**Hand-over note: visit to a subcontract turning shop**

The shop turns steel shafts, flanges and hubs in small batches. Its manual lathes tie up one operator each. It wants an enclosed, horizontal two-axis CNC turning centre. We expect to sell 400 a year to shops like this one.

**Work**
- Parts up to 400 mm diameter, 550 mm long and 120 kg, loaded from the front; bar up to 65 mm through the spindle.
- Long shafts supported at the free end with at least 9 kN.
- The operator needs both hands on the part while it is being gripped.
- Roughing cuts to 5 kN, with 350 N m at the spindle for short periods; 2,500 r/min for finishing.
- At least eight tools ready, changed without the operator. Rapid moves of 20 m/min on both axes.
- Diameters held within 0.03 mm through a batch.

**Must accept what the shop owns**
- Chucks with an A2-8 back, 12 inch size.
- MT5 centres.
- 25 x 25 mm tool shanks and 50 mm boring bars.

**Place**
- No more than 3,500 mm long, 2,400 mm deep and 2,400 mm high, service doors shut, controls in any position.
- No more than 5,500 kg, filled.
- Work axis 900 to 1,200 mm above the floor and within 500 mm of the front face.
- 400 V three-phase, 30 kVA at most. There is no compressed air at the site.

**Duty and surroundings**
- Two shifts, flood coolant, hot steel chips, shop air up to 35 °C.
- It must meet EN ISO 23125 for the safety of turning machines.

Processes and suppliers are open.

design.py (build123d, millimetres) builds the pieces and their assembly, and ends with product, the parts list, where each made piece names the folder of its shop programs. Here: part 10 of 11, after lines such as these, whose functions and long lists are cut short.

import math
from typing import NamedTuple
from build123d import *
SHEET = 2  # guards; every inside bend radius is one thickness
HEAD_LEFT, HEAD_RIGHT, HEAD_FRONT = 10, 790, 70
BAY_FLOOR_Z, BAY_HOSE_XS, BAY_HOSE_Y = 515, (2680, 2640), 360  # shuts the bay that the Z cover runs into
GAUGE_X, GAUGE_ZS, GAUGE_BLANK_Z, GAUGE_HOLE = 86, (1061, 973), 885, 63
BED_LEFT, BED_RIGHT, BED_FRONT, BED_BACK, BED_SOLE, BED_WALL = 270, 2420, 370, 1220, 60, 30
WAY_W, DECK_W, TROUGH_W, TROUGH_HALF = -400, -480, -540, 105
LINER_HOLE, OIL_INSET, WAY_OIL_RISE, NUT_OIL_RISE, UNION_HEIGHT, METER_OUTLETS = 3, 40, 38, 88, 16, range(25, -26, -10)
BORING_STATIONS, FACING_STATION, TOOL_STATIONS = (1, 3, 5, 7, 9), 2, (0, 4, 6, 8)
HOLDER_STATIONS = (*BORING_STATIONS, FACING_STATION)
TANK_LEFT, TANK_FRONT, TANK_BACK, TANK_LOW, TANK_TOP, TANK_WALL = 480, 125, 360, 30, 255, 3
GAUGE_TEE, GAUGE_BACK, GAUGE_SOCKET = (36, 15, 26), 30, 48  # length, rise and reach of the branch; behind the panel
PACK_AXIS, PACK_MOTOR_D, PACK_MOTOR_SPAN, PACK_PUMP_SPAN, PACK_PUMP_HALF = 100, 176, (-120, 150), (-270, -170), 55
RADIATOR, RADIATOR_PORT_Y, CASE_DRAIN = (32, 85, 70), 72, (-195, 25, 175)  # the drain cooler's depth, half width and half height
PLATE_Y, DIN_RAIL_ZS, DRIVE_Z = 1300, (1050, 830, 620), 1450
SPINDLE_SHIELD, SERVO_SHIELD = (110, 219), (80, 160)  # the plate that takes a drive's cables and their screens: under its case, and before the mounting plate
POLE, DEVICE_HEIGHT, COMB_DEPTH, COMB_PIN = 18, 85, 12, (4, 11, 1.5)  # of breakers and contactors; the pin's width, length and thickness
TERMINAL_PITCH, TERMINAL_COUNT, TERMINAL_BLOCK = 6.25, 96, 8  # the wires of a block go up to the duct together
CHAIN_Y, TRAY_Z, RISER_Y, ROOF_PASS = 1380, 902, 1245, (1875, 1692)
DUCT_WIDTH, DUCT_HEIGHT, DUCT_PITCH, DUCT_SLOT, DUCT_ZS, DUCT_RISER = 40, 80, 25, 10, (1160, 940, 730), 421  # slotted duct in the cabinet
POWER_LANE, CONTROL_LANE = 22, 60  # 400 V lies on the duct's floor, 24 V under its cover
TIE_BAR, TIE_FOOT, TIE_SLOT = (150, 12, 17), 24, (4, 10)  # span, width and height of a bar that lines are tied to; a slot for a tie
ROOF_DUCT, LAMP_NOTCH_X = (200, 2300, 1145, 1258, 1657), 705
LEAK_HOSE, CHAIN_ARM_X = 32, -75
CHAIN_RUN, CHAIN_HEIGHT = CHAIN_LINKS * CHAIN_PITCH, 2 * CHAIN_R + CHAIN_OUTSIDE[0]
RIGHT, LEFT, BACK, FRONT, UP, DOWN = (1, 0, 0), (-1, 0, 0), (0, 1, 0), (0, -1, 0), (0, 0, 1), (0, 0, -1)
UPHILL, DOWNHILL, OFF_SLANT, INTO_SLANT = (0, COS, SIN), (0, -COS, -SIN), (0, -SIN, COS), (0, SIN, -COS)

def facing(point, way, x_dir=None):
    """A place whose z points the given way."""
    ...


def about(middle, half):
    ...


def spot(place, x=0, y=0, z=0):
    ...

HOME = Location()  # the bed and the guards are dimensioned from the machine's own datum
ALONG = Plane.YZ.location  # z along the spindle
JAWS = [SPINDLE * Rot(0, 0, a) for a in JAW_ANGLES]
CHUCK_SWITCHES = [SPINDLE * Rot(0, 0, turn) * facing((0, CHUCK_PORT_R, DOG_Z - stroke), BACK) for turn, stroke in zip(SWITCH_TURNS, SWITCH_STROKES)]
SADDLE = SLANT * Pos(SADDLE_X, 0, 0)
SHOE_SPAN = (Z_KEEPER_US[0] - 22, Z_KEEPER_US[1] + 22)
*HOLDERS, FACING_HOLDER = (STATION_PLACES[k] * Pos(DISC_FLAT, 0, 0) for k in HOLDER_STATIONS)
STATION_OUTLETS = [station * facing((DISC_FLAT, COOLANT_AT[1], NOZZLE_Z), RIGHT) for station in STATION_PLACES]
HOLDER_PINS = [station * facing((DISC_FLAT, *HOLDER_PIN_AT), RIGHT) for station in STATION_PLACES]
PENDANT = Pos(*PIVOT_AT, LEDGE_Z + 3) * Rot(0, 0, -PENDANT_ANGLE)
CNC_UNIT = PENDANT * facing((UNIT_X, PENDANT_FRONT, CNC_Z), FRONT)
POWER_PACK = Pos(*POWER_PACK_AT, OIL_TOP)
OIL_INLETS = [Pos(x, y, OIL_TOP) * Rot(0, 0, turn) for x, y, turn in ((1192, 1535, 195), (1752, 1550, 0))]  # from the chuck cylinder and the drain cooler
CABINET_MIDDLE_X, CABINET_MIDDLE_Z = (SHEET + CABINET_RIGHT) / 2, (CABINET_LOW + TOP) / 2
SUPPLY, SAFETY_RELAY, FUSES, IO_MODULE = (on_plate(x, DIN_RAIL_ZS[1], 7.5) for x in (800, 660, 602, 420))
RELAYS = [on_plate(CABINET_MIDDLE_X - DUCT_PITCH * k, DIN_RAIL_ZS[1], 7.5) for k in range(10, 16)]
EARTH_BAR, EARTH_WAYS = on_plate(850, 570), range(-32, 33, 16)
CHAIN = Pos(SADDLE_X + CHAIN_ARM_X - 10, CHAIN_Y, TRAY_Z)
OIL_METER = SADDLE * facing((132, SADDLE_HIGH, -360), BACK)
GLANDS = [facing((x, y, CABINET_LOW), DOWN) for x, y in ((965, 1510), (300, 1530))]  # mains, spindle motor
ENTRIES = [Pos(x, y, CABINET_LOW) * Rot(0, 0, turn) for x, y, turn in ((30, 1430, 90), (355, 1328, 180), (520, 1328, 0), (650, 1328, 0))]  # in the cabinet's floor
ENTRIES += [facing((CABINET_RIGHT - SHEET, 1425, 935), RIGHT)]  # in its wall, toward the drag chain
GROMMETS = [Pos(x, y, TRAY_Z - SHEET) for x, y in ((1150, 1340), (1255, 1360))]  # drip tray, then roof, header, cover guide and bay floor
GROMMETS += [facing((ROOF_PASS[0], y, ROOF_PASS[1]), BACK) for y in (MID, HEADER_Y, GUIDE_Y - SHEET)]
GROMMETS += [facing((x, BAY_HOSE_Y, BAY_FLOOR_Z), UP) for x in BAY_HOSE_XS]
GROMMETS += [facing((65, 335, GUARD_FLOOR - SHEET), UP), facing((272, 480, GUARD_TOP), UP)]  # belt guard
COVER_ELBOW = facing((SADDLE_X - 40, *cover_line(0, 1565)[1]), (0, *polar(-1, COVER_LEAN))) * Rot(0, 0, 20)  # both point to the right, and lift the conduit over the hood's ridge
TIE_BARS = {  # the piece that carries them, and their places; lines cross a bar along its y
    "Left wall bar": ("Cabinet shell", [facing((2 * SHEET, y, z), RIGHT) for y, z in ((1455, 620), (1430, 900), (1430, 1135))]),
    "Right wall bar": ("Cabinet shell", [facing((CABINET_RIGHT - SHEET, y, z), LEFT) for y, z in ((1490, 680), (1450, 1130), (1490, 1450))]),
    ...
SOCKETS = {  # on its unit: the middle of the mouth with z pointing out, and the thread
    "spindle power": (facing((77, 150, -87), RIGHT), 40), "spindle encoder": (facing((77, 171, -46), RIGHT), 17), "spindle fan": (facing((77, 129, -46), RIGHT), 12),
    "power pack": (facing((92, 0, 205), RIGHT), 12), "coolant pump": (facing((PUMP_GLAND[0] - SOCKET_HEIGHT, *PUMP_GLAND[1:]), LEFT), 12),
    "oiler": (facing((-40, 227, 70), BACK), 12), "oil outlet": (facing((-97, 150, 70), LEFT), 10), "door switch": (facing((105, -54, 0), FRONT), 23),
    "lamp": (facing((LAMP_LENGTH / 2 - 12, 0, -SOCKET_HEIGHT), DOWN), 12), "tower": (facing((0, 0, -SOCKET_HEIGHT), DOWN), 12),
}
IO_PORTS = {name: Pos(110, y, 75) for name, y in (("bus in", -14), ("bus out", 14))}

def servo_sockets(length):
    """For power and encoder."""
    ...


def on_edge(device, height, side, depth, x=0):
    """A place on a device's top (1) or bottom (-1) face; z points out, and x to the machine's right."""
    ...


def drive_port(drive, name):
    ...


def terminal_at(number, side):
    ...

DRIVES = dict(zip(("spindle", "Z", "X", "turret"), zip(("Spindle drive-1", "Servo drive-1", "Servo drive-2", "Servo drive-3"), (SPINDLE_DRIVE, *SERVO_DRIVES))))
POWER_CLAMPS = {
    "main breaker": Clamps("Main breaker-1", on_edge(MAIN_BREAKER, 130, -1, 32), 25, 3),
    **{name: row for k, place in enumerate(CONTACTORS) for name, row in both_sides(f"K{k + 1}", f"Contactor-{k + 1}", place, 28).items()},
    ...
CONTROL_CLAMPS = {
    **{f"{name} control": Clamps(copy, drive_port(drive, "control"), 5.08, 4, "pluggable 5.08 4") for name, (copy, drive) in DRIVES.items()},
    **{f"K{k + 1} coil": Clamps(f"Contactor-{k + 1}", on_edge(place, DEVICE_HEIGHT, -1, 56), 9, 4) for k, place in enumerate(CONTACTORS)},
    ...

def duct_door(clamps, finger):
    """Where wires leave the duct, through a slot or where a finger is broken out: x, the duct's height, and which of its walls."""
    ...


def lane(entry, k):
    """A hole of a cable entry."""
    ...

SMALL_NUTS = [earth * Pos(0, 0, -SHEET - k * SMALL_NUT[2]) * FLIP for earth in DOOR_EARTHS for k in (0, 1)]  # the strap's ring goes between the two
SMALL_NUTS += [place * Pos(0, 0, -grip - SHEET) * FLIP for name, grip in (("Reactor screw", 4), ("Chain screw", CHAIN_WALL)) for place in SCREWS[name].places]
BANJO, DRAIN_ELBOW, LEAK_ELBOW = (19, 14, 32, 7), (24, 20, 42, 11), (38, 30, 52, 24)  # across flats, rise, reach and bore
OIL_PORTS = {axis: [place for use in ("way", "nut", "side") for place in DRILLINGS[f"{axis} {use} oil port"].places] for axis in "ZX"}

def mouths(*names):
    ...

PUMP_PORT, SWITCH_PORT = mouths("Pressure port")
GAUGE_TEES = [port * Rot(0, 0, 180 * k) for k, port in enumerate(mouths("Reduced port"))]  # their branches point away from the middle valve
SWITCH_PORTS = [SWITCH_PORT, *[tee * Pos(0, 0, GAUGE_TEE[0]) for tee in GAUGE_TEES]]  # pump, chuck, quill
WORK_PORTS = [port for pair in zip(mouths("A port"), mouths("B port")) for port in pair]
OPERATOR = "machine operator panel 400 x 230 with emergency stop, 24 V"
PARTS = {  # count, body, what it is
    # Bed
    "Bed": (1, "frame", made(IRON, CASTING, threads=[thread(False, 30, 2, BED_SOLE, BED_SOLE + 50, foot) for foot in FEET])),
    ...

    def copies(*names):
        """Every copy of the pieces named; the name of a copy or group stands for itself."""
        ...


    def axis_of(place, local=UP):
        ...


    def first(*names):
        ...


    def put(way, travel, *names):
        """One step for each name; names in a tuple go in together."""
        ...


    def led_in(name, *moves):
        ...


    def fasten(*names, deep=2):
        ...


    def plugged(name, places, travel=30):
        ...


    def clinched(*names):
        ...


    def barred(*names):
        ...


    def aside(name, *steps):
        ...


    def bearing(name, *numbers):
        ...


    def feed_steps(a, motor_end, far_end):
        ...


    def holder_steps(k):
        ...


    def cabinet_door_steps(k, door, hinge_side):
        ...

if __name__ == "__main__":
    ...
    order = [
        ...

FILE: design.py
        aside("saddle", first("Saddle"), put(INTO_SLANT, 60, "Z liner", "Z strip-1")), put(LEFT, 20, "Z buffer-2"), put(OFF_SLANT, 300, "@saddle"),
        put(RIGHT, 1100, "@z keeper-1", "@z keeper-2", "Z gib shim", "@z gib"), fasten("Z keeper screw", "Z gib screw"), put(OFF_SLANT, 100, "Z wiper"), fasten("Z wiper screw"),
        feed_steps("Z", LEFT, RIGHT), put(RIGHT, 30, "Z cap"), fasten("Z cap screw"), plugged("Z oil union", OIL_PORTS["Z"]),
        put(UPHILL, 30, "X buffer-2"), put(OFF_SLANT, 100, "X rail"), fasten("Rail screw"), put(OFF_SLANT, 20, "Rail plug", "Saddle plug"),
        aside("screw cover", first("Screw cover"), put(OFF_SLANT, 20, "Cover strip")), put(OFF_SLANT, 20, "@screw cover"), fasten("Screw cover screw"),
        aside("cross slide", first("Cross slide"), put(INTO_SLANT, 60, "X liner", "X strip-1"), put(UPHILL, 420, "X gib shim", "@x gib"), fasten("X gib screw")),
        put(OFF_SLANT, 200, "@cross slide"), put(DOWNHILL, 570, "@x keeper-1", "@x keeper-2"), fasten("X keeper screw"),
        feed_steps("X", UPHILL, DOWNHILL), put(DOWNHILL, 30, "X cap"), fasten("X cap screw"),
        put(DOWNHILL, 240, "X wiper", "X wiper plate"), fasten("X wiper screw"), plugged("X oil union", OIL_PORTS["X"]),
        put(RIGHT, 1700, "Way guard"), fasten("Way guard screw"),
        put(LEFT, 200, "Chain arm"), put(UPHILL, 30, "Oil meter"), fasten("Chain arm screw", "Oil meter screw"),

        put(OFF_SLANT, 200, "Slide cover"), fasten("Slide cover screw"), put(OFF_SLANT, 150, "Stage link"), fasten("Stage link screw"),
        put(RIGHT, 600, "Stage bar", *copies("Stage stop")[:5], "Stage bush", *copies("Stage stop")[5:]),
        aside("cover stage", first("Cover stage"), put(LEFT, 50, "Stage rib"), put(UPHILL, 30, "Stage buffer"), fasten("Stage buffer screw")), put(OFF_SLANT, 200, "@cover stage"), fasten("Stage bush screw"),
        aside("bearer", first("Cover bearer"), put(LEFT, 20, ("Slide strip-1", "Slide strip-2")), fasten("Bearer strip screw")), put(OFF_SLANT, 200, "@bearer"), fasten("Bearer screw"),
        aside("z cover", first("Z cover"), put(RIGHT, 40, "Cover pad", "Stage wiper"), put(axis_of(COVER_ELBOW), 20, "Cover elbow"), fasten("Cover elbow screw")),
        put(OFF_SLANT, 400, "@z cover"), fasten("Z cover screw"), put(OFF_SLANT, 30, "Gib lid"), fasten("Gib lid screw"),
        # Tailstock
        aside("tailstock base", first("Tailstock base"), put(INTO_SLANT, 40, "Tailstock clamp"), put(OFF_SLANT, 20, "Way nipple", "Tailstock washer"), fasten("Tailstock clamp bolt"),
              *[put(way, 20, tuple(copies("Tailstock wiper")[k:k + 2])) for k, way in ((0, LEFT), (2, RIGHT))], fasten("Tailstock wiper screw")),
        put(RIGHT, 560, "@tailstock base"), put(OFF_SLANT, 100, "Tailstock stop"), fasten("Tailstock stop screw"),
        aside("centre", first("Centre body", "Centre point"), put(RIGHT, 170, "Centre nut")),
        aside("tailstock", first("Tailstock body"), put(LEFT, 340, "Quill", "Quill ring", "Quill wiper"), put(OFF_SLANT, 40, "Quill key", "Quill nipple"), fasten("Quill ring screw", "Quill key screw"),
              put(RIGHT, 80, ("Quill cylinder", "Quill rod")), fasten("Quill cylinder screw"), put(OFF_SLANT, 40, "Quill union"), put(LEFT, 140, "@centre"),
              put(FRONT, 20, "Tailstock lid"), fasten("Tailstock lid screw")),
        put(OFF_SLANT, 300, "@tailstock"), fasten("Tailstock bolt"), put(OFF_SLANT, 60, "Tailstock dowel"),
        aside("tow block", first("Tow block"), put(DOWNHILL, 120, "Tow pin"), put(OFF_SLANT, 30, "Tow knob")), put(OFF_SLANT, 60, "@tow block"), fasten("Tow block screw"),
        # Turret
        aside("disc", first("Turret disc"), put(LEFT, 540, "Turret shaft"), put(RIGHT, 450, "Turret spacer"), put(RIGHT, 30, "Disc dowel")),
        aside("layshaft", first("Layshaft"), put(OFF_SLANT, 20, "Lay key"), put(RIGHT, 50, "Lay wheel")),
        aside("gear cover", first("Gear cover"), put(LEFT, 20, "Lay bush-2")),
        aside("index motor", first("Turret motor case", "Turret motor shaft"), put(LEFT, 50, "Motor pinion"), fasten("Pinion screw")),
        aside("piston", first("Clamp piston"), put(RIGHT, 20, "Outer piston seal", "Inner piston seal")), aside("gland", first("Piston gland"), put(RIGHT, 20, "Outer gland seal", "Inner gland seal")),
        aside("fixed ring", first("Fixed ring"), put(LEFT, 20, "Coupling seal"), put(RIGHT, 40, "Thrust washer", "Turning ring")),
        aside("coolant bush", first("Coolant bush"), put(RIGHT, 20, "Coolant bush seal")),
        *[holder_steps(k) for k in range(len(HOLDERS))],
        aside("turret", first("Turret housing"), put(LEFT, 70, "Piston pin", "Ring dowel", *bearing("Turret bearing", 1), "@piston", "@gland", "Coolant spring", "@coolant bush", "@fixed ring"), fasten("Coupling screw"),
              put(LEFT, 450, "@disc"), fasten("Disc screw"), put(LEFT, 40, "Turret cap"), fasten("Turret cap screw"),
              put(RIGHT, 100, *bearing("Turret bearing", 2), "Lay bush-1"), led_in("Index key", (OFF_SLANT, 15), (RIGHT, 80)),
              put(RIGHT, 100, "Index gear", "Turret lock nut", "@layshaft", "@gear cover", "Gear cover dowel", "Turret nipple"), fasten("Gear cover screw"), put(RIGHT, 70, "@index motor"), fasten("Turret motor screw"),
              put(DOWNHILL, 60, "Turret side cover"), fasten("Turret cover screw"), put(UPHILL, 30, "Clamp union"), put(OFF_SLANT, 40, "Clamp sensor", "Coolant union"),
              put(LEFT, 40, *zip(copies("Turning tool"), copies("Tool insert")), tuple(copies("Tool wedge")[:-1])), plugged("Disc nozzle", [STATION_OUTLETS[k] for k in TOOL_STATIONS]),
              plugged("Holder dowel", [STATION_OUTLETS[k] for k in HOLDER_STATIONS]), plugged("Holder pin", [HOLDER_PINS[k] for k in HOLDER_STATIONS]),
              put(axis_of(FACING_HOLDER, RIGHT), 30, "Facing holder", copies("Tool wedge")[-1]),
              *[put(axis_of(holder, RIGHT), 30, f"@holder {k + 1}") for k, holder in enumerate(HOLDERS)], fasten("Wedge screw", "Holder screw", deep=30), put(LEFT, 20, "Coolant nozzle")),
        put(OFF_SLANT, 400, "@turret"), put(OFF_SLANT, 60, "Turret dowel"),
        *[led_in(tuple(copies("Turret washer")[k::2]), (OFF_SLANT, 10), (way, 50), (OFF_SLANT, 400)) for k, way in enumerate((DOWNHILL, UPHILL))], fasten("Turret hexagon bolt", "Turret bolt"),
        # Headstock
        aside("front cover", first("Front cover"), put(LEFT, 20, "Front cover seal")),
        aside("spindle", first("Spindle"), put(RIGHT, 30, "Drive button"), fasten("Button screw"),
              put(LEFT, 700, "@front cover", "Front spacer", *bearing("Front roller", 1), "Inner spacer-1", "Outer spacer", *bearing("Thrust", 1, 2), "Inner spacer-2", "Front lock nut", "Rear spacer")),
        aside("headstock", first("Headstock"), put(RIGHT, 700, "@spindle"), fasten("Front cover screw"),
              put(LEFT, 300, *bearing("Rear roller", 1), "Seal sleeve", "Rear cover"), fasten("Rear cover screw"), put(LEFT, 200, "Encoder ring", "Encoder head"), fasten("Encoder screw"),
              put(UP, 30, "Pulley key"), put(LEFT, 180, "Spindle pulley", "Rear lock nut")),
        put(UP, 900, "@headstock"), fasten("Align push screw", "Align pull screw", "Headstock bolt"),
        aside("main motor", first("Spindle motor case", "Spindle motor rotor"), put(RIGHT, 120, "Motor plate"), fasten("Spindle motor screw"), put(RIGHT, 100, "Motor pulley", "Pulley washer"), fasten("Pulley screw")),
        put(LEFT, 200, "@main motor"), fasten("Motor plate bolt"), [{"put": ["Belt-1"], "in_place": "wound"}], put(UP, 30, "Tension block"), fasten("Tension block screw", "Tension screw"),
        aside("bulkhead", first("Bulkhead"), put(RIGHT, 30, "Bulkhead lip", "Wiper flange", "Wiper frame", "Cover wiper"), fasten("Wiper frame screw"), barred("Bulkhead bar")), put(RIGHT, 100, "@bulkhead"), fasten("Bulkhead screw"),
        put(RIGHT, 1700, "Right apron"), fasten("Right apron screw"),
        *[aside(name.lower(), first(name), put(INTO_SLANT, 100, wiper)) + led_in(f"@{name.lower()}", (DOWNHILL, 14), (OFF_SLANT, 150))
          for name, wiper in (("Middle apron", "Apron wiper-2"), ("Left apron", "Apron wiper-1"))], fasten("Apron screw"),
        put(RIGHT, 30, ("Lamp body", "Lamp tube")), fasten("Lamp screw"), led_in("Lamp hood", (UP, 5), (RIGHT, 100)), fasten("Lamp hood screw"),
        aside("collector", first("Coolant collector"), put(RIGHT, 60, "Switch nut"), plugged("Chuck switch", CHUCK_SWITCHES)),
        aside("chuck cylinder", first("Chuck cylinder", "Chuck piston", "Oil distributor"), put(RIGHT, 60, "Cylinder adapter"), fasten("Cylinder screw"), put(RIGHT, 100, "Draw tube"),
              put(DOWN, 30, "Leak oil elbow-1"), put(LEFT, 60, "@collector"), fasten("Collector screw"), put(UP, 40, "Banjo union"), put(DOWN, 30, "Drain elbow-1")),
        put(LEFT, 800, "@chuck cylinder"), fasten("Adapter screw"), put(FRONT, 150, "Cylinder stay"), fasten("Stay foot screw", "Stay head screw"),
        aside("rear belt guard", first("Rear belt guard"), put(RIGHT, 20, ("Guard lug-3", "Guard lug-4")), put(UP, 20, "Grommet-9")), led_in("@rear belt guard", (BACK, 350), (LEFT, 350)),
        aside("front belt guard", first("Front belt guard"), put(RIGHT, 20, ("Guard lug-1", "Guard lug-2")), put(UP, 20, "Grommet-8")), put(FRONT, 400, "@front belt guard"),
        fasten("Belt guard screw", "Guard top screw", "Guard lap screw"), barred("Bed end bar", "Bed back bar"), fasten("Bed end bar screw", "Bed back bar screw"),
        put(RIGHT, 80, ("Chuck body", "Chuck plunger", "Master jaw")), fasten("Chuck bolt", deep=30),
        plugged("Jaw nut", [jaw * ALONG for jaw in JAWS], 80), put(RIGHT, 30, "Top jaw"), fasten("Jaw screw", deep=30),
        # Hydraulic unit, cabinet, chip pan and coolant tank
        aside("manifold", first("Manifold"), plugged("Manifold plug", mouths("Gallery", "Return link")), plugged("Manifold union", [PUMP_PORT, *WORK_PORTS]),
              put(DOWN, 30, "Return pipe"), put(UP, 60, "Reducing valve"), plugged("Gauge tee", GAUGE_TEES), plugged("Pressure switch", SWITCH_PORTS),
              put(UP, 60, "Throttle valve", "Solenoid valve", "Quill valve"), fasten("Valve stack screw", "Quill valve screw", "Valve screw")),
        aside("oil lid", first("Oil tank lid"), put(UP, 260, "Leak oil elbow-2", "Drain elbow-2", "Power pack", "Oil filler", "@manifold"),
              fasten("Power pack screw", "Manifold screw"), put(DOWN, 130, "Suction strainer")),
        aside("hydraulic unit", first("Oil tank"), put(UP, 260, "Oil tank baffle", "Oil tank end", "Oil tank rim"), put(BACK, 30, "Drain boss-3", "Drain plug-3", ("Level gauge-2", "Level bolt-3", "Level bolt-4")),
              put(BACK, 30, "Clean out ring", "Clean out gasket", "Clean out cover"), fasten("Clean-out screw"),
              led_in(("Level nut-3", "Level nut-4"), (FRONT, 80), (UP, 300)), put(UP, 260, "Oil tank gasket", "@oil lid"),
              put(UP, 300, tuple(copies("Oil lid screw")[:-2])), led_in(tuple(copies("Oil lid screw")[-2:]), (UP, 20), (RIGHT, 200))),
        put(BACK, 100, "@hydraulic unit"), fasten("Oil tank screw"),
        aside("drip tray", first("Drip tray"), barred("Tray bar"), put(UP, 20, ("Grommet-1", "Grommet-2"))), put(BACK, 450, "@drip tray"), fasten("Drip tray screw"),
        put(RIGHT, 1100, ("Drag chain", "Chain bracket")), fasten("Chain screw", deep=45), fasten("Chain end screw"), put(DOWN, 15, "Chain nut"),
        aside("cabinet", first("Cabinet shell"), led_in("Left wall bar", (RIGHT, 100), (BACK, 300)), led_in("Right wall bar", (LEFT, 100), (BACK, 300)),
              put(UP, 50, "Cabinet top"), put(DOWN, 50, "Cabinet floor"), put(BACK, 350, "Plate post"), barred("Outer wall bar", "Riser bar", "Z motor bar", "Floor bar"),
              put(DOWN, 20, tuple(copies("Cable entry")[:4]), "Mains gland"), put(RIGHT, 20, "Cable entry-5")),
        put(BACK, 400, "@cabinet"), fasten("Cabinet bolt", "Earth screw"), put(LEFT, 30, "Cabinet cooler"), fasten("Cooler screw", deep=50),
        aside("switchgear", first("Mounting plate"), put(BACK, 30, "Spindle drive", "Servo drive", "Main breaker", "DIN rail", "Wire duct", "Earth bar"),
              fasten("Spindle drive screw", "Servo drive screw", "Main breaker screw", "DIN rail screw", "Earth bar screw"), fasten("Duct screw", deep=DUCT_HEIGHT + 10),
              put(BACK, 70, *copies("Circuit breaker", "Servo breaker", "Motor breaker"), "Contactor", "Power supply", "Fuse module", "Safety relay", "IO module", "Relay", "Terminal row"),
              put(UP, 15, "Comb busbar"), led_in("Duct cover", (BACK, 100), (DOWN, 50), (BACK, 150))),
        put(BACK, 350, "@switchgear"), fasten("Plate screw"), led_in("Line reactor", (UP, 50), (BACK, 250)), led_in("Reactor screw", (UP, 200), (BACK, 250)), put(DOWN, 15, "Reactor nut"),
        aside("turret hood", first("Turret hood"), put(LEFT, 20, "Turret hood end-1"), put(RIGHT, 20, "Turret hood end-2"), put(DOWNHILL, 20, "Hood lug", "Hood grommet"),
              barred("Hood bar"), put(OFF_SLANT, 20, "Hood elbow"), fasten("Hood elbow screw")),
        put(OFF_SLANT, 320, "Hood sleeve", "@turret hood"), fasten("Hood bolt", "Hood screw"),  # once the turret's lines are threaded through it and plugged
        aside("end wall", first("End wall"), put(RIGHT, 30, "Bay floor"), put(UP, 20, ("Grommet-6", "Grommet-7")), put(LEFT, 20, "Slide strip-3"), fasten("Wall strip screw")),
        led_in("@end wall", (DOWN, 10), (RIGHT, 160)), fasten("End wall screw", "Stage bar screw"),
        aside("chip pan", first("Chip pan"), put(UP, 200, "Chip pan end", "Pan hook")), put(FRONT, 400, "@chip pan"), fasten("Chip pan screw", deep=200),
        aside("coolant pump", first("Coolant pump"), put(RIGHT, 80, "Coolant valve", "Drain elbow-3")),
        aside("coolant tank", first("Tank floor"), put(UP, 250, "Tank front", "Tank side", "Tank back", "Tank screen", "Tank lid", "Castor bracket", "Jack bracket"),
              put(RIGHT, 30, ("Drain boss-1", "Drain boss-2"), ("Drain plug-1", "Drain plug-2")),
              *[put(DOWN, 60, (f"Castor fork-{k}", f"Castor wheel-{k}")) for k in (1, 2, 3, 4)], put(DOWN, 50, "Jack nut-1"), put(UP, 200, "Jack nut-2"), fasten("Castor screw", "Jack screw"),
              put(FRONT, 30, ("Level gauge-1", "Level bolt-1", "Level bolt-2")), put(BACK, 20, ("Level nut-1", "Level nut-2")), put(UP, 220, "@coolant pump"), fasten("Coolant pump screw"),
              put(UP, 20, "Hand hole cover"), fasten("Hand hole screw"),
              put(FRONT, 150, "Skirt stay", "Lower skirt"), fasten("Skirt leg screw")),
        # Guards
        put(LEFT, 60, "Outrigger"), fasten("Outrigger screw"), put(LEFT, 60, "Way oiler"), fasten("Oiler screw"),
        aside("skirt", first("Upper skirt"), put(BACK, 110, "Hatch lug", "Hatch keeper"), put(FRONT, 30, "Hatch", "Hatch lock"), put(BACK, 30, "Hatch lock nut", "Hatch cam"), fasten("Hatch pivot screw"),
              put(UP, 20, "Sill keeper", "Door rail-1"), fasten("Lower rail screw")),
        put(FRONT, 150, "@skirt"), fasten("Sill screw"),
        aside("header", first("Header"), put(FRONT, 80, "Door keeper", "Door rail-2", "Door stop"), fasten("Upper rail screw", "Door stop screw")),
        aside("roof", first("Roof"), clinched("Roof lid screw", "Door switch screw"), put(BACK, 50, "Grommet-3"), put(DOWN, 120, "@header", "Cover guide", "Roof duct"), put(BACK, 50, "Grommet-4", "Grommet-5"), barred("Roof bar")),
        put(UP, 200, "@roof"), fasten("Roof screw"), aside("rear guard", first("Rear guard"), clinched("Rear panel screw")), aside("rear corner", first("Rear corner"), barred("Corner bar")),
        put(BACK, 60, "@rear corner", "@rear guard", "Rear panel"), fasten("Rear corner screw", "Rear guard screw", "Rear panel screw"),
        aside("left side", first("Left side"), clinched("Motor hood screw"), put(RIGHT, 30, "Hose tray"), fasten("Hose tray screw")),
        put(LEFT, 400, "@left side"), fasten("Left side screw"), put(RIGHT, 60, "Right side"), fasten("Right side screw", "Bay floor screw"),
        aside("motor hood", first("Motor hood"), put(LEFT, 350, "Motor hood lid")), put(LEFT, 350, "@motor hood"), fasten("Motor hood screw"),
        aside("head cover", first("Head cover"), clinched("Head front screw"), put(LEFT, 50, "Head end"), clinched("Head side screw"),
              put(FRONT, 60, *[(f"Gauge case-{k}", f"Gauge dial-{k}") for k in (1, 2)], "Blanking plug"), put(BACK, 60, "Gauge clamp"), fasten("Gauge screw"), put(BACK, 30, "Gauge union")),
        put(LEFT, 1150, "@head cover"), fasten("Head cover screw"), led_in("Head foot screw", (UP, 150), (LEFT, 100)), put(FRONT, 60, "Head front panel"), fasten("Head front screw"),
        aside("cylinder hood", first("Head side panel"), put(LEFT, 200, "Cylinder hood"), clinched("Bar cover screw")),
        put(LEFT, 200, "@cylinder hood"), fasten("Head side screw"), put(LEFT, 20, "Bar cover"), fasten("Bar cover screw"),
        aside("door", first("Door skin"), put(LEFT, 20, "Door left end"), put(RIGHT, 20, "Door right end"), clinched("Door key screw"),
              put(BACK, 40, "Door lip", "Roller hanger", "Window frame", "Window gasket", "Window pane", "Glazing strip", "Window retainer", "Door roller"), fasten("Window screw", "Roller screw"),
              put(FRONT, 20, "Door handle"), fasten("Handle screw"), put(RIGHT, 20, "Door key"), fasten("Door key screw")),
        led_in("@door", (RIGHT, 1465), (FRONT, 800)), put(FRONT, 30, "Door switch"), fasten("Door switch screw"),
        aside("pendant back", first("Pendant back"), barred("Pendant bar")), aside("console top", first("Console top"), barred("Cap bar")),
        aside("pendant", first("Pendant shell"), put(BACK, 120, "Pendant end", "@pendant back"), put(axis_of(PENDANT, RIGHT), 30, "Data port")),
        aside("console", first("Console front"), put(RIGHT, 40, "Console side"), put(UP, 650, "Console ledge", "Console niche", "Console soffit", "Console fascia", "@console top"),
              put(FRONT, 200, "@pendant", "Pivot washer", "Pendant spring"),
              *[led_in(name, (way, 170), (axis_of(PENDANT, RIGHT), 200), (axis_of(PENDANT, FRONT), 250))
                for way, names in ((UP, ("Pendant pivot-1", *copies("Pivot screw")[:2], "Pendant stop screw")), (DOWN, ("Pendant pivot-2", *copies("Pivot screw")[2:]))) for name in names],
              put(axis_of(CNC_UNIT), 80, ("CNC unit", "Screen", "CNC keys"), tuple(name for name, part in PARTS.items() if part[2].get("bought") == OPERATOR)), fasten("CNC unit screw", "Keyboard screw")),
        put(FRONT, 750, "@console"), led_in("Console screw", (DOWN, 60), (BACK, 130), (LEFT, 660), (UP, 1100)),
        *[led_in(screw, (BACK, 22), (RIGHT, along), (DOWN, 200), (FRONT, 800)) for screw, along in zip(copies("Console cap screw"), (600, 300))],
        aside("end cover", first("End cover"), put(RIGHT, 50, "End face"), clinched("End panel screw")), put(RIGHT, 420, "@end cover"), led_in("End foot screw", (UP, 150), (RIGHT, 100)),
        put(UP, 30, ("Tower pole", "Tower base", "Tower lens")), fasten("Tower screw"),
        put(RIGHT, 30, "End panel", "Recessed grip"), fasten("End panel screw"), put(UP, 30, "Roof lid"), fasten("Roof lid screw"),
        put(BACK, 50, "Cabinet mullion"), fasten("Mullion screw"), cabinet_door_steps(1, "Cabinet door", LEFT), cabinet_door_steps(2, "Switch door", RIGHT),
        put(BACK, 40, "Isolator handle"), fasten("Isolator screw"),
        put(BACK, 50, *[(f"Hinge frame leaf-{k}", f"Hinge door leaf-{k}") for k in (1, 2, 3, 4)]),
        put(FRONT, 1400, "@coolant tank"), fasten("Skirt screw"), aside("chip drawer", first("Chip drawer"), put(UP, 200, "Chip drawer end")), put(RIGHT, 2000, "@chip drawer"),
        put(FRONT, 100, *[(f"Pedal hood-{k}", f"Pedal base-{k}", f"Pedal treadle-{k}", f"Pedal spring-{k}") for k in (1, 2)]),
    ]

    def line(d, finish, *legs):
        """A cable or hose; each leg is a body and the corners of its run there, and between legs it hangs free."""
        through = []
        for body, *path in legs:
            points = [Vector(p[:3]) for p in path]
            runs = [b - a for a, b in zip(points, points[1:])]
            bends = [0, *[min(p[3] if len(p) > 3 else 5 * d, 0.48 * a.length, 0.48 * b.length) for p, a, b in zip(path[1:], runs, runs[1:])], 0]
            for k, run in enumerate(runs):
                way = run.normalized()
                through += [[body, list(point), list(way)] for point in (points[k] + way * bends[k], points[k + 1] - way * bends[k + 1])]
        return {"d": d, "finish": finish, "through": through}

    def square(start, *moves):
        """Corners of a run that changes one coordinate at a time: "z", 380, "y", 1245 and so on."""
        path = [tuple(start)]
        for axis, value in zip(moves[::2], moves[1::2]):
            path.append(tuple(value if name == axis else v for name, v in zip("xyz", path[-1])))
        return path

    def piped(port, *moves):
        return ["frame", *square(spot(WORK_PORTS[port], z=UNION_HEIGHT), *moves)]

    def elbowed(port, elbow, *moves):
        _, rise, reach, _ = elbow
        return ["frame", *square(spot(port, reach, 0, rise), *moves)]

    def saddle_oil(k, port):
        """From the meter round an end of the saddle, under the sliding cover."""
        (x, u, w), start = spot(SADDLE.inverse() * port, z=34 + 5 * k), spot(SADDLE.inverse() * OIL_METER, METER_OUTLETS[k], 24, 10)
        run = [*square(start, "z", WAY_W + 5 - 5 * k, "x", x), (x, SHOE_SPAN[1], w - 6), (x, u, w - 6)]
        return ["saddle", *[spot(SADDLE, *p) for p in run], spot(port, z=UNION_HEIGHT)]

    def slide_oil(k, port):
        """From the meter in a free loop to the back of the cross slide."""
        loop = [spot(OIL_METER, METER_OUTLETS[k], y, z) for y, z in ((-24, 10), (-60, 10), (-60, 190), (-160, 190), (-160, 130))]
        return ["saddle", *loop[:2], (*loop[2], 45), (*loop[3], 45), loop[4]], ["cross slide", spot(port, z=40), spot(port, z=UNION_HEIGHT)]

    HOSE, TUBE, DRAIN_HOSE = "black rubber", "#e9e2c4 plastic", "#b7bcc2 plastic"
    COOLER_IN, COOLER_OUT = (spot(POWER_PACK, PACK_MOTOR_SPAN[1] + RADIATOR[0] / 2, y, PACK_AXIS + RADIATOR[2] + UNION_HEIGHT) for y in about(0, RADIATOR_PORT_Y))
    LEAK_INLET, COOLER_INLET = ([spot(inlet, reach + lead, 0, rise) for lead in (90, 0)] for inlet, (_, rise, reach, _) in zip(OIL_INLETS, (LEAK_ELBOW, DRAIN_ELBOW)))
    LEAK_RUN = [(-40, 505, 915), (35, 550, 900), (35, 1020, 850), (140, BED_BACK + 17, 815), (1110, BED_BACK + 17, 738), (1110, 1370, 715), *LEAK_INLET]  # falls all the way

    # Oil at 40 bar: pump, manifold, valves, then chuck cylinder, quill and turret clamp. The hoses that share the drag chain with the cables are in the harnesses.
    # The quill moves only while its pedal is down, throttled to 20 mm/s; with the door locked the valve stays on, and the cylinder's pilot check holds the thrust if the pump stops.
    # The oil meter doses the four liners, five way edges and both ball nuts. Coolant crosses from the turret's housing to the station at work through a sprung bush.
    # Back by their own weight: the chuck cylinder's leak oil to the oil tank, and the collector's coolant to its tank. The pump's leak oil returns through the drain cooler.
    cables = [
        line(14, HOSE, ["frame", *square(spot(POWER_PACK, -220, 55, 100), "y", 1560, "z", PUMP_PORT.position.Z, "x", PUMP_PORT.position.X, "y", PUMP_PORT.position.Y + UNION_HEIGHT)]),
        *[line(12, HOSE, piped(k, "y", 1300 - 18 * k, "x", 1125 - 18 * k, "z", 190 - 18 * k, "x", 42 - 20 * k, "y", RISER_Y - 15, "z", z, "y", 500 + 22 * k, "x", x, "y", y))
          for k, (_, (x, y, z)) in enumerate(elbowed(port, BANJO) for port in mouths("Chuck port"))],
        line(LEAK_HOSE, DRAIN_HOSE, elbowed(*mouths("Leak oil port"), LEAK_ELBOW) + LEAK_RUN),
        line(18, DRAIN_HOSE, elbowed(*mouths("Collector drain"), DRAIN_ELBOW, "y", GROMMETS[7].position.Y, "x", GROMMETS[7].position.X) + [(*spot(GROMMETS[7], z=-26), 26), (TANK_LEFT + 60, 320, TANK_TOP + 11)]),
        line(14, HOSE, ["frame", *square(spot(POWER_PACK, *CASE_DRAIN), "z", 850, "y", COOLER_IN[1], "x", COOLER_IN[0]), COOLER_IN]),
        line(14, HOSE, ["frame", *square(COOLER_OUT, "z", 850), (*COOLER_INLET[0][:2], 850), *COOLER_INLET]),
        *[line(12, HOSE, piped(2 + k, "y", 1234 + 14 * k, "x", 2470 - 18 * k, "z", 448 - 15 * k, "y", 800, "x", BAY_HOSE_XS[k], "y", BAY_HOSE_Y, "z", 1300),
               ["tailstock", spot(port, z=110), spot(port, z=UNION_HEIGHT)]) for k, port in enumerate(mouths("Quill port"))],
        *[line(4, TUBE, saddle_oil(k, OIL_PORTS["Z"][n])) for k, n in enumerate((5, 1, 4, 0, 3, 2))],
        *[line(4, TUBE, *slide_oil(k, OIL_PORTS["X"][n])) for k, n in enumerate((0, 3, 2, 4, 1))],
        *[line(5, HOSE, ["frame", *square(spot(tee, GAUGE_TEE[2], 0, GAUGE_TEE[1]), "x", spot(tee, 50)[0], "y", 1340 - 15 * k, "z", 662, "x", 1060, "z", 240 - 10 * k, "x", GAUGE_X, "y", 240 - 20 * k, "z", z,
                                          "y", HEAD_FRONT + GAUGE_SOCKET + UNION_HEIGHT)]) for k, (tee, z) in enumerate(zip(GAUGE_TEES, GAUGE_ZS))],
    ]

    # ------------------------------------------------------------ wiring
    # Supplies: 400 V three-phase with N and PE, 39 A, to the 63 A main breaker; 24 V, 20 A from the power supply, its 0 V bridged to PE in the terminal row.
    # Always live, under one comb: 6 A breakers for the power supply and the cooler (230 V), and motor breakers for power pack (K3) and coolant pump (K4).
    # Behind K1, the reactor and K2: the spindle drive and, under the other comb, a 20 A breaker for each servo drive and a 6 A one for the spindle motor's fan.
    # The fuse module's channels: +24C, 4 A, pendant, safety relay and IO module; +24D, 6 A, the drives' electronics and the X brake; +24Y, 6 A, all outputs; +24S, 2 A, sensors.
    # Spindle drive: spindle motor (37 A) and its encoder, each on the harness of its name, and the spindle's encoder (Headstock).
    # Servo drives: Z motor (8.4 A; Z motor, Z encoder), X motor and its brake (5.2 A and 0.8 A; X axis), turret motor (4.4 A; Turret).
    # IO module's outputs: six solenoids through relays (Valves and pressure switches), oiler (Oiler), door lock, lamp and tower (Roof), K3 and K4 for the pumps (3.5 A and 1.1 A; Pumps).
    # Its inputs: three pressure switches, two chuck switches (Headstock), two clamp sensors (Turret), two pedals (Pedals), oil level, the lock's contact and the motor breakers' trip contacts.
    # Safety relay: stop button and reset (Pendant, then Roof), door switch (Roof).
    # The stop button (two channels) drops all four contactors and the drives' torque once they have braked; the door (two channels) does so too, but leaves the power pack on for the chuck.
    # The spindle runs only with the chuck's reduced pressure up and its dog under the gripping switch; at the stroke's end the dog has passed it. With the quill in use, its pressure must be up too.
    # In the terminal row 0V, +24S and PE are each bridged. Motor and encoder cables run unbroken to their drives, where their screens lie on the shield plate. Two wires at one terminal share a twin ferrule.
    PE, LABEL = "green-yellow", "marker sleeve on the cable, and a label at its socket"

    def three_phase(name, amps, pins=(1, 2, 3, 4)):
        return [*[(f"{name} {phase}", pin, colour, amps) for phase, pin, colour in zip("UVW", pins, ("brown", "black", "grey"))], ("PE", pins[3], PE, 0)]

    def proximity(signal):
        return [("+24S", 1, "brown", 0.02), ("0V", 3, "blue", 0.01), (signal, 4, "black", 0.01)]

    def solenoids(name):
        return [(f"{name} a", 1, "brown", 1.25), (f"{name} b", 3, "black", 1.25), ("0V", 2, "blue", 1.25), ("PE", "PE", PE, 0)]

    def numbered_cores(*nets):
        return [(net, k + 1, PE if net == "PE" else "black", amps) for k, (net, amps) in enumerate(nets)]

    def encoder(name, *pairs):
        nets = [(f"+5V {name}", 0.15), (f"GND {name}", 0.15), *[(f"{name} {pair}{sign}", 0.02) for pair in pairs for sign in "+-"]]
        return [(net, k + 1, colour, amps) for k, ((net, amps), colour) in enumerate(zip(nets, ("brown", "white", "green", "yellow", "grey", "pink", "blue", "red", "black", "violet")))]

    VALVE_USES, PRESSURES, CLAMP_SIGNALS = ("chuck", "turret", "quill"), ("pump pressure", "chuck pressure", "quill pressure"), ("turret clamped", "turret released")
    PUMP_AMPS = {"pack": 3.5, "pump": 1.1}  # hydraulic power pack, coolant pump
    FIELD = {  # a cable's first terminal in the row; its cores, each with net, pin at the far end, colour and amps
        "door earth": (1, [("PE", 1, PE, 0)]),
        "cooler": (2, [("cooler L", "L", "brown", 1.9), ("N", "N", "blue", 1.9), ("PE", "PE", PE, 0)]),
        "fan": (5, three_phase("fan", 0.3)),
        "pendant": (9, numbered_cores(("+24C", 2.2), ("0V", 2.2), *[(net, 0.03) for net in ("S11", "S12", "S21", "S22", "reset")], ("PE", 0))),
        "door": (17, numbered_cores(*[(net, 0.03) for net in ("S31", "S32", "S41", "S42")], ("unlock", 0.35), ("0V", 0.35), ("+24S", 0.01), ("locked", 0.01))),
        "lamp": (25, [("lamp", 1, "brown", 0.5), ("0V", 3, "blue", 0.5)]),
        "tower": (27, [("red", 1, "brown", 0.06), ("amber", 2, "white", 0.06), ("0V", 3, "blue", 0.18), ("green", 4, "black", 0.06)]),
        **{name: (33 + 3 * k, proximity(name)) for k, name in enumerate(("chuck open", "chuck gripping"))},
        **{f"{name} valve": (41 + 4 * k, solenoids(name)) for k, name in enumerate(VALVE_USES)},
        "oiler": (53, [("+24S", 1, "brown", 0.01), ("oiler", 2, "white", 1.05), ("0V", 3, "blue", 1.05), ("oil level", 4, "black", 0.01)]),
        **{name: (57 + 3 * k, [("+24S", 1, "brown", 0.01), (name, 2, "blue", 0.01), ("PE", 3, PE, 0)]) for k, name in enumerate(("chuck pedal", "quill pedal"))},
        **{name: (65 + 2 * k, [("+24S", 1, "brown", 0.01), (name, 4, "black", 0.01)]) for k, name in enumerate(PRESSURES)},
        **{name: (73 + 4 * k, three_phase(name, amps)) for k, (name, amps) in enumerate(PUMP_AMPS.items())},
        **{name: (89 + 3 * k, proximity(name)) for k, name in enumerate(CLAMP_SIGNALS)},
    }
    TERMINAL_OF = {core[0]: start + k for start, cores in FIELD.values() for k, core in enumerate(cores)}
    MAINS_N, SERVO_NAMES = 87, ("Z", "X", "turret")

    def phases(number):
        return [f"{number}L{k}" for k in (1, 2, 3)]

    def motor_nets(name):
        return [f"{name} {phase}" for phase in "UVW"]

    # Wires in the cabinet: nets, size and colour, amps, and the terminals that they pass in turn; "row" alone is the net's own terminal in the row
    POWER_WIRES = [
        (phases(1), "16 mm2 black", 34, "main breaker.2 4 6", "K1 top.1 3 5"),
        (phases(1), "16 mm2 black", 7, "main breaker.2b 4b 6b", "live comb.1 3 5"),
        (phases(2), "16 mm2 black", 34, "K1 bottom.2 4 6", "reactor.U1 V1 W1"),
        (phases(3), "16 mm2 black", 34, "reactor.U2 V2 W2", "K2 bottom.2 4 6"),
        (phases(4), "16 mm2 black", 28, "K2 top.1 3 5", "spindle mains.L1 L2 L3"),
        (phases(4), "16 mm2 black", 12, "K2 top.1b 3b 5b", "switched comb.1 3 5"),
        *[(phases(5 + k), "4 mm2 black", amps, f"{name} breaker.2 4 6", f"{name} mains.L1 L2 L3") for k, (name, amps) in enumerate(zip(SERVO_NAMES, (6, 3.6, 3)))],
        (phases(8), "1.5 mm2 black", 1, "supply breaker.2 4 6", "supply in.L1 L2 L3"),
        (["cooler L"], "1.5 mm2 black", 1.9, "cooler breaker.2", "row"),
        (["N"], "1.5 mm2 blue", 1.9, f"row.{MAINS_N}", "row"),
        (motor_nets("fan"), "1.5 mm2 black", 0.3, "fan breaker.2 4 6", "row"),
        *[(motor_nets(name), "1.5 mm2 black", amps, f"K{k + 3} top.1 3 5", "row") for k, (name, amps) in enumerate(PUMP_AMPS.items())],
        (["PE"], f"16 mm2 {PE}", 0, "earth bar.1", "spindle mains.PE"),
        (["PE"], f"16 mm2 {PE}", 0, "earth bar.2", "row.85"),
        *[(["PE"], f"4 mm2 {PE}", 0, f"row.{81 + k}", f"{name} mains.PE") for k, name in enumerate(SERVO_NAMES)],
        (["PE"], f"1.5 mm2 {PE}", 0, "row.84", "supply in.PE"),
    ]
    STARTER_WIRES = [(phases(9 + k), "1.5 mm2 black", amps, f"{name} breaker.2 4 6", f"K{k + 3} bottom.2 4 6") for k, (name, amps) in enumerate(PUMP_AMPS.items())]
    DC, DC_RETURN, SOLENOID_NETS = "0.75 mm2 blue", "0.75 mm2 blue-white", [f"{name} {side}" for name in VALVE_USES for side in "ab"]
    CONTROL_WIRES = [
        (["+24V"], "4 mm2 blue", 11, "supply out.+", "fuses in.IN"),
        (["0V"], "4 mm2 blue-white", 11, "supply out.-", "row.96"),
        (["0V"], DC_RETURN, 0.05, "row.95", "fuses in.0V"),
        (["+24C"], DC, 2.2, "fuses in.1a", "row"),
        (["+24S"], DC, 0.2, "fuses in.4a", "row.89"),
        (["+24C"], DC, 1, "fuses out.1b", "safety supply.A1", "IO supply.L+"),
        (["0V"], DC_RETURN, 0.4, "row.63", "IO supply.M", "safety supply.A2"),
        (["+24D"], DC, 3.2, "fuses out.2", *[f"{name} control.1" for name in DRIVES]),
        (["0V"], DC_RETURN, 3.2, "row.10", *[f"{name} control.2" for name in DRIVES]),
        (["K1", "K2"], DC, 0.25, "safety out.Q1 Q2", ("K1 coil.A1", "K2 coil.A1")),
        (["STO 1", "STO 2"], DC, 0.1, "safety out.Q3 Q4", *[f"{name} control.3 4" for name in DRIVES]),
        (["+24Y"], DC, 2.6, "fuses out.3a", "IO supply.2L+"),
        (["+24Y"], DC, 1.25, "fuses out.3b", *[f"relay {k + 1} contact.11" for k in range(len(RELAYS))]),
        *[wires for k, net in enumerate(SOLENOID_NETS) for wires in (
            ([f"relay {k + 1}"], DC, 0.02, f"IO relays.Q{k + 1}", f"relay {k + 1} coil.A1"), ([net], DC, 1.25, f"relay {k + 1} contact.14", "row"))],
        (["0V"], DC_RETURN, 0.1, "row.31", *[f"relay {k + 1} coil.A2" for k in range(len(RELAYS))]),
        (["pack on", "pump on"], DC, 0.25, "IO cabinet.Q7 Q8", ("safety supply.13", "safety out.23")),
        (["K3", "K4"], DC, 0.25, ("safety supply.14", "safety out.24"), ("K3 coil.A1", "K4 coil.A1")),
        (["0V"], DC_RETURN, 1, "row.32", *[f"K{k} coil.A2" for k in (4, 3, 2, 1)]),
        (["mirror 1", "mirror 2", "mirror 3"], DC, 0.03, ("safety supply.Y1", "K1 coil.22", "K2 coil.22"), ("K1 coil.21", "K2 coil.21", "safety supply.Y2")),
        (["+24S", "pack sound", "pumps sound"], DC, 0.01, ("fuses out.4b", "pack trip.14", "pump trip.14"), ("pack trip.13", "pump trip.13", "IO cabinet.I13")),
        (["S11", "S12", "S21", "S22", "reset"], DC, 0.03, "safety stop.S11 S12 S21 S22 S34", "row"),
        (["S31", "S32", "S41", "S42"], DC, 0.03, "safety door.S31 S32 S41 S42", "row"),
        (["unlock", "lamp", "red", "amber", "green", "oiler"], DC, 1.05, "IO outputs.Q9 Q10 Q11 Q12 Q13 Q14", "row"),
        (["locked", "chuck open", "chuck gripping", "oil level", "chuck pedal", "quill pedal"], DC, 0.01, "IO switches.I1 I2 I3 I4 I5 I6", "row"),
        ([*PRESSURES, *CLAMP_SIGNALS], DC, 0.01, "IO sensors.I7 I8 I9 I10 I11", "row"),
        (["safe"], DC, 0.01, "safety door.Y3", "IO sensors.I12"),
    ]

    WIRED = copies("Reactor nut")[-1]  # the step after which the cabinet stands, with all that is in it

    def pins_of(nets, terminals):
        """One "end.pin" for each net."""
        if isinstance(terminals, tuple):
            return list(terminals)
        name, _, pins = terminals.partition(".")
        if name == "row":
            return [f"block {(number - 1) // TERMINAL_BLOCK + 1}.{number}" for number in ([int(pins)] if pins else map(TERMINAL_OF.get, nets))]
        return [f"{name}.{pin}" for pin in pins.split()]

    def clamp_end(name, clamps, pins):
        end = {"on": clamps.copy, "by": clamps.by, "at": spot(clamps.place), "out": axis_of(clamps.place), "row": axis_of(clamps.place, RIGHT)}
        across, tiers = min(len(pins), clamps.poles), math.ceil(len(pins) / clamps.poles)
        if name == "reactor":
            end["after"] = WIRED
        if name.startswith("block"):
            end["pins"] = {pin: spot(terminal_at(int(pin), 1)) for pin in pins}
        elif clamps.by == "ferrule":
            end["pins"] = {pin: spot(clamps.place, clamps.pitch * (k % across - (across - 1) / 2), max(9, min(clamps.pitch, POLE)) * (k // across - (tiers - 1) / 2)) for k, pin in enumerate(pins)}
        return end

    IN_WIRE_DUCT, IN_ROOF_DUCT = {"in": "Wire duct-1"}, {"in": "Roof duct-1"}

    def out_of_duct(clamps, x, y, z, side):
        """Where a branch passes the duct's wall, leaning toward terminals that stand far out."""
        _, depth, height = clamps.place.position
        return x, y + (depth - y) * DUCT_WIDTH / 2 / abs(height - z) * (abs(depth - y) > DUCT_WIDTH), z + side * DUCT_WIDTH / 2

    def cabinet_harness(name, all_clamps, table, lift, riser, finger):
        """A trunk in each row of the duct, the rows joined by one riser, with a branch to each group of terminals."""
        wires = [[net, start, finish, size, amps] for nets, size, amps, *stations in table
                 for one, other in zip(stations, stations[1:]) for net, start, finish in zip(nets, pins_of(nets, one), pins_of(nets, other))]
        used = dict.fromkeys(tuple(pin.split(".")) for wire in wires for pin in wire[1:3])
        y, doors = PLATE_Y + lift, {end: duct_door(all_clamps[end], finger) for end, _ in used}
        holds, runs = {"riser": {"at": (riser, y, DUCT_ZS[1]), "along": UP}} if len({z for _, z, _ in doors.values()}) > 1 else {}, []
        for row, z in enumerate(DUCT_ZS):
            last, corner = "riser" in holds and "riser", [(riser, y, z)] * (z != DUCT_ZS[1])
            stations = sorted({x for x, duct, _ in doors.values() if duct == z}, key=lambda x: abs(x - riser))
            for x in stations:
                node, branches = f"duct {row + 1} at {x:.0f}", [[out_of_duct(all_clamps[end], x, y, z, side), end] for end, (*door, side) in doors.items() if door == [x, z]]
                if not last:
                    (slot, last), = branches
                    corner = [slot, (x, y, z)]
                elif x == stations[-1] and len(branches) == 1:
                    runs.append({"via": [last, 0, (x, y, z), *branches[0]], "dressed": True, **(IN_WIRE_DUCT if abs(x - holds[last]["at"][0]) > DUCT_RISER / 2 else {})})
                else:
                    holds[node] = {"at": (x, y, z), "along": RIGHT}
                    runs.append({"via": [last, 0, *corner, node], **({"dressed": True} if last in doors else IN_WIRE_DUCT)})
                    runs += [{"via": [node, 0, *branch], "dressed": True} for branch in branches]
                    last, corner = node, []
        ends = {end: clamp_end(end, all_clamps[end], [pin for owner, pin in used if owner == end]) for end in doors}
        return {"name": name, "after": "Comb busbar-2", "ends": ends, "holds": holds, "runs": runs, "wires": wires}

    class Stop(NamedTuple):
        """An end or a hold on a line's way; between stops stand the points where it is led, and what is said of that run."""

        name: str
        place: Location
        what: dict

    class Strand(NamedTuple):
        """A cable or hose, or wires that go the same way."""

        d: float
        way: tuple
        cable: dict = {}
        wires: list = []

    def end(name, on, by, place, **more):
        row = tuple(Vector(axis_of(place)).cross(Vector(more["exit"]))) if "exit" in more else axis_of(place, RIGHT)
        return Stop(name, place, {"on": on, "by": by, "at": spot(place), "out": axis_of(place), "row": row, **more})

    def tie(name, copy, place, **more):
        """The place's z points from the bar to the lines, and its y along them."""
        return Stop(name, place, {"tie": copy, "along": axis_of(place, BACK), **more})

    def grip(name, copy, place, **more):
        return Stop(name, place, {"by": copy, "at": spot(place), "along": axis_of(place), **more})

    def breakout(name, point, along):
        return Stop(name, Pos(point), {"at": point, "along": along})

    def bar(name, k, off, **more):
        return tie(f"{name.lower()} {k + 1} at {off:.0f}", copies(name)[k], TIE_BARS[name][1][k] * Pos(off, 0, TIE_BAR[2]), **more)

    def bars(name, at, *numbers, **more):
        """Ties on those bars, at one x, y or z of the machine."""
        return [bar(name, k, at - place.position.dot(Vector(axis_of(place, RIGHT))), **more) for k in numbers for place in [TIE_BARS[name][1][k]]]

    def entered(entry, k):
        return grip(f"entry {entry + 1} hole {k + 1}", f"Cable entry-{entry + 1}", lane(ENTRIES[entry], k))

    def before(stop, reach, **moves):
        """A point in line with a stop."""
        return square(spot(stop.place, z=reach), *[v for move in moves.items() for v in move])[-1]

    def cable(kind, d, cores, *way):
        """Each core is its net, its pin at the first and at the last end, colour and amps."""
        return Strand(d, way, {"kind": kind, "d": d, "from": way[0].name, "to": way[-1].name, **({"cores": [[net, str(a), str(b), *rest] for net, a, b, *rest in cores]} if cores else {})})

    def straight(cores):
        return [(net, pin, pin, *rest) for net, pin, *rest in cores]

    def from_row(name, kind, d, *way):
        start, cores = FIELD[name]
        row = end(f"{name} terminals", "Terminal row-1", "ferrule", terminal_at(start + (len(cores) - 1) / 2, -1), pins={str(start + k): spot(terminal_at(start + k, -1)) for k in range(len(cores))})
        return cable(kind, d, [(net, start + k, *rest) for k, (net, *rest) in enumerate(cores)], row, *way)

    def wires(d, size, amps, nets, *way):
        """Each net is its name, and its pin at the first and at the last end."""
        return Strand(d, way, wires=[[net, f"{way[0].name}.{a}", f"{way[-1].name}.{b}", size, amps] for net, a, b in nets])

    CUT_LIST = {  # free lengths of the runs that bend, in the order in which each harness's lines first pass them
        "Bus to spindle drive": [470], "Bus to Z drive": [225], "Bus to X drive": [143], "Bus to turret drive": [143], "Mains": [1500, 440, 178, 220, 170],
        "Bed earth": [255, 310], "Left door earth": [370, 430], "Right door earth": [400, 345], "Cooler": [390, 284, 158], "Spindle motor": [101, 615, 525],
        "Spindle fan": [365, 670, 535], "Spindle motor encoder": [72, 400, 620, 550], "Z motor": [66, 545, 470, 410, 355], "Z encoder": [42, 495, 440, 380, 325],
        "X axis": [66, 445, 290, 448, 140, 153, 42, 505, 280, 137, 196],
        "Turret": [66, 305, 280, 449, 148, 510, 123, 860, 123, 240, 215, 42, 370, 280, 146, 215, 275, 385, 300, 447, 144, 192, 370, 300, 446, 143, 178, 545, 144, 415, 605,
            143, 405, 835, 520, 640, 146, 330],
        "Oiler": [141, 189, 460, 310, 460, 266, 178, 395, 140, 225, 350, 320], "Pedals": [142, 570, 1685, 142, 555, 1855],
        "Valves and pressure switches": [141, 410, 215, 142, 155, 141, 395, 150, 141, 380, 115, 141, 285, 410, 141, 275, 405, 141, 260, 400], "Chuck valve link": [85],
        "Turret valve link": [85], "Quill valve link": [85], "Pumps": [141, 273, 205, 141, 272, 141, 258, 665, 178],
        "Headstock": [144, 220, 330, 368, 445, 145, 240, 495, 72, 375, 350, 340, 232],
        "Roof": [145, 150, 273, 635, 595, 122, 124, 460, 325, 149, 141, 169, 154, 141, 194, 215, 310, 220, 141, 215, 665, 425, 155], "Pendant": [173, 595, 415, 168, 340],
        "CNC supply": [150], "Panel link": [140], "USB port": [240], "Network port": [305],
    }

    def taut(one, other):
        """The length of a straight run between two holds, if it is one."""
        span = Vector(other["at"]) - Vector(one["at"])
        return all(abs(span.normalized().dot(Vector(hold.get("along", (0, 0, 0))))) > 0.998 for hold in (one, other)) and math.ceil(round(span.length, 1))

    def harness(name, after, *strands):
        """Strands that pass the same two stops in turn share that run."""
        stops, runs, passing, cuts = {}, {}, {}, iter(CUT_LIST.get(name, ()))
        for strand in strands:
            for stop in strand.way:
                if isinstance(stop, Stop):
                    passing.setdefault(stop.name, (stop, []))[1].append(strand.d)
        for stop, ds in passing.values():
            across = 1.2 * math.hypot(*ds) if len(ds) > 1 else ds[0]
            stops[stop.name] = {"at": spot(stop.place, z=across / 2 + 0.2), **stop.what}
        for strand in strands:
            marks = [k for k, item in enumerate(strand.way) if isinstance(item, Stop)]
            for a, b in zip(marks, marks[1:]):
                between, pair = strand.way[a + 1:b], (strand.way[a].name, strand.way[b].name)
                said, points = {key: value for item in between if isinstance(item, dict) for key, value in item.items()}, [item for item in between if isinstance(item, tuple)]
                if pair in runs:
                    runs[pair].setdefault("cover", "ties")
                    continue
                one, other = (stops[stop] for stop in pair)
                if "chain" in said:
                    length = round(2 * (CHAIN_RUN + CHAIN.position.X - one["at"][0]) + math.pi / 2 * abs(one["at"][2] - other["at"][2]))
                else:
                    length = not points and taut(one, other) or next(cuts, 0)
                runs[pair] = {"via": [pair[0], length, *points, pair[1]], **said}
        ends = {label: stop for label, stop in stops.items() if "out" in stop or stop.get("by") == "strip"}
        return {"name": name, "after": after, "ends": ends, "holds": {label: stop for label, stop in stops.items() if label not in ends}, "runs": list(runs.values()),
                "cables": [strand.cable for strand in strands if strand.cable], "wires": [wire for strand in strands for wire in strand.wires]}

    def at_drive(name, port, by, **more):
        return end(f"{name} drive {port}", DRIVES[name][0], by, drive_port(DRIVES[name][1], port), **more)

    def shielded(name, port):
        (drop, lift), place = SPINDLE_SHIELD if name == "spindle" else SERVO_SHIELD, drive_port(DRIVES[name][1], port).position
        return tie(f"{name} {port} shield", DRIVES[name][0], facing((place.X, PLATE_Y + lift, place.Z + 4 - drop), BACK))

    def socket(name, on, frame, by, label=None, **more):
        return end(label or name, on, by, frame * SOCKETS[name][0], **more)

    def servo_cables(name, motor, frame, length, power, feedback, exits=({}, {})):
        """Power and encoder cable of a servo motor, each along its own way."""
        (power_socket, encoder_socket), brake = (frame * place for place in servo_sockets(length)), [("brake +", 4, "white", 0.8), ("brake -", 5, "red", 0.8)] * (name == "X")
        cores = [(net, k + 1, *rest) for k, (net, *rest) in enumerate(three_phase(name, {"Z": 8.4, "X": 5.2, "turret": 4.4}[name], (1, 2, 6, 3)) + brake)]
        grade = "screened cable" if name == "Z" else "screened chain cable"
        return [
            cable(f"{len(cores)}x1.5 {grade}", 10 if brake else 9, cores, at_drive(name, "motor", f"pluggable 7.62 {len(cores)}", fitted_in_place=True), shielded(name, "motor"),
                  *power, end(f"{name} motor", motor, "M23 6", power_socket, **exits[0])),
            cable(f"6x0.25 twisted-pair {grade}", 7, straight(encoder(name, "clock", "data")), at_drive(name, "encoder", "D-sub 15", fitted_in_place=True), shielded(name, "encoder"),
                  *feedback, end(f"{name} encoder", motor, "M17 8", encoder_socket, **exits[1])),
        ]

    def left_wall(k, *numbers):
        """Down the cabinet's left wall and through its floor."""
        return [*bars("Left wall bar", lane(ENTRIES[0], k).position.Y, *numbers), entered(0, k)]

    def to_riser(k, x, z):
        """From that entry forward and up the cabinet's front."""
        return [before(entered(0, k), 0, z=z), (x, RISER_Y + 30, z), (x, RISER_Y, 480)]

    def under_floor(entry, k, z=400):
        return [entered(entry, k), before(entered(entry, k), 0, z=z)]

    def patch(name, start, *way):
        return harness(name, "@switchgear", cable("Cat5e screened patch cable", 5.5, None, start, *way))

    HEAD_LANE, ROOF_LANE, Z_LANES, SIGNAL_LANE, PUMP_LANE, HOSE_LANE = 62, 92, (120, 138), 1465, 1420, 1375
    (PASS_X, PASS_Z), DUCT_Y, DUCT_Z = ROOF_PASS, 1200, ROOF_DUCT[4] + SHEET + 11

    # Mains and earth
    STRIPPED = Stop("stripped", HOME, {"by": "strip", "at": spot(GLANDS[0], z=-50), "along": UP})
    MAINS_CORES = [*[(f"L{k}", k, colour, 39) for k, colour in zip((1, 2, 3), ("brown", "black", "grey"))], ("N", 4, "blue", 1.9), ("PE", 5, PE, 0)]
    MAINS_FORK, SLEEVED = breakout("fork", (880, 1390, 515), LEFT), {"cover": "sleeve"}

    def earth_way(way):
        return end("earth bar", "Earth bar-1", "ferrule", on_edge(EARTH_BAR, 12, -1, 11, EARTH_WAYS[way]))

    def door_ring(k):
        return end("door", copies("Earth nut")[2 * k], "ring M6", facing(spot(SMALL_NUTS[2 * k + 1]), UP), row=FRONT)

    harnesses = [
        cabinet_harness("Cabinet power", POWER_CLAMPS, POWER_WIRES, POWER_LANE, CABINET_MIDDLE_X + DUCT_RISER, True),
        cabinet_harness("Pump starters", POWER_CLAMPS, STARTER_WIRES, POWER_LANE, CABINET_MIDDLE_X + DUCT_RISER, True),
        cabinet_harness("Cabinet control", CONTROL_CLAMPS, CONTROL_WIRES, CONTROL_LANE, CABINET_MIDDLE_X - DUCT_RISER, False),
        patch("Bus to spindle drive", end("IO module", "IO module-1", "RJ45", IO_MODULE * IO_PORTS["bus out"]), (300, 1470, 850), (240, 1485, 1000), at_drive("spindle", "bus in", "RJ45")),
        *[patch(f"Bus to {b} drive", start, before(start, 0, z=z), before(finish, 0, z=z), finish)
          for a, b, z in (("spindle", "Z", 1695), ("Z", "X", 1630), ("X", "turret", 1630)) for start, finish in [(at_drive(a, "bus out", "RJ45"), at_drive(b, "bus in", "RJ45"))]],
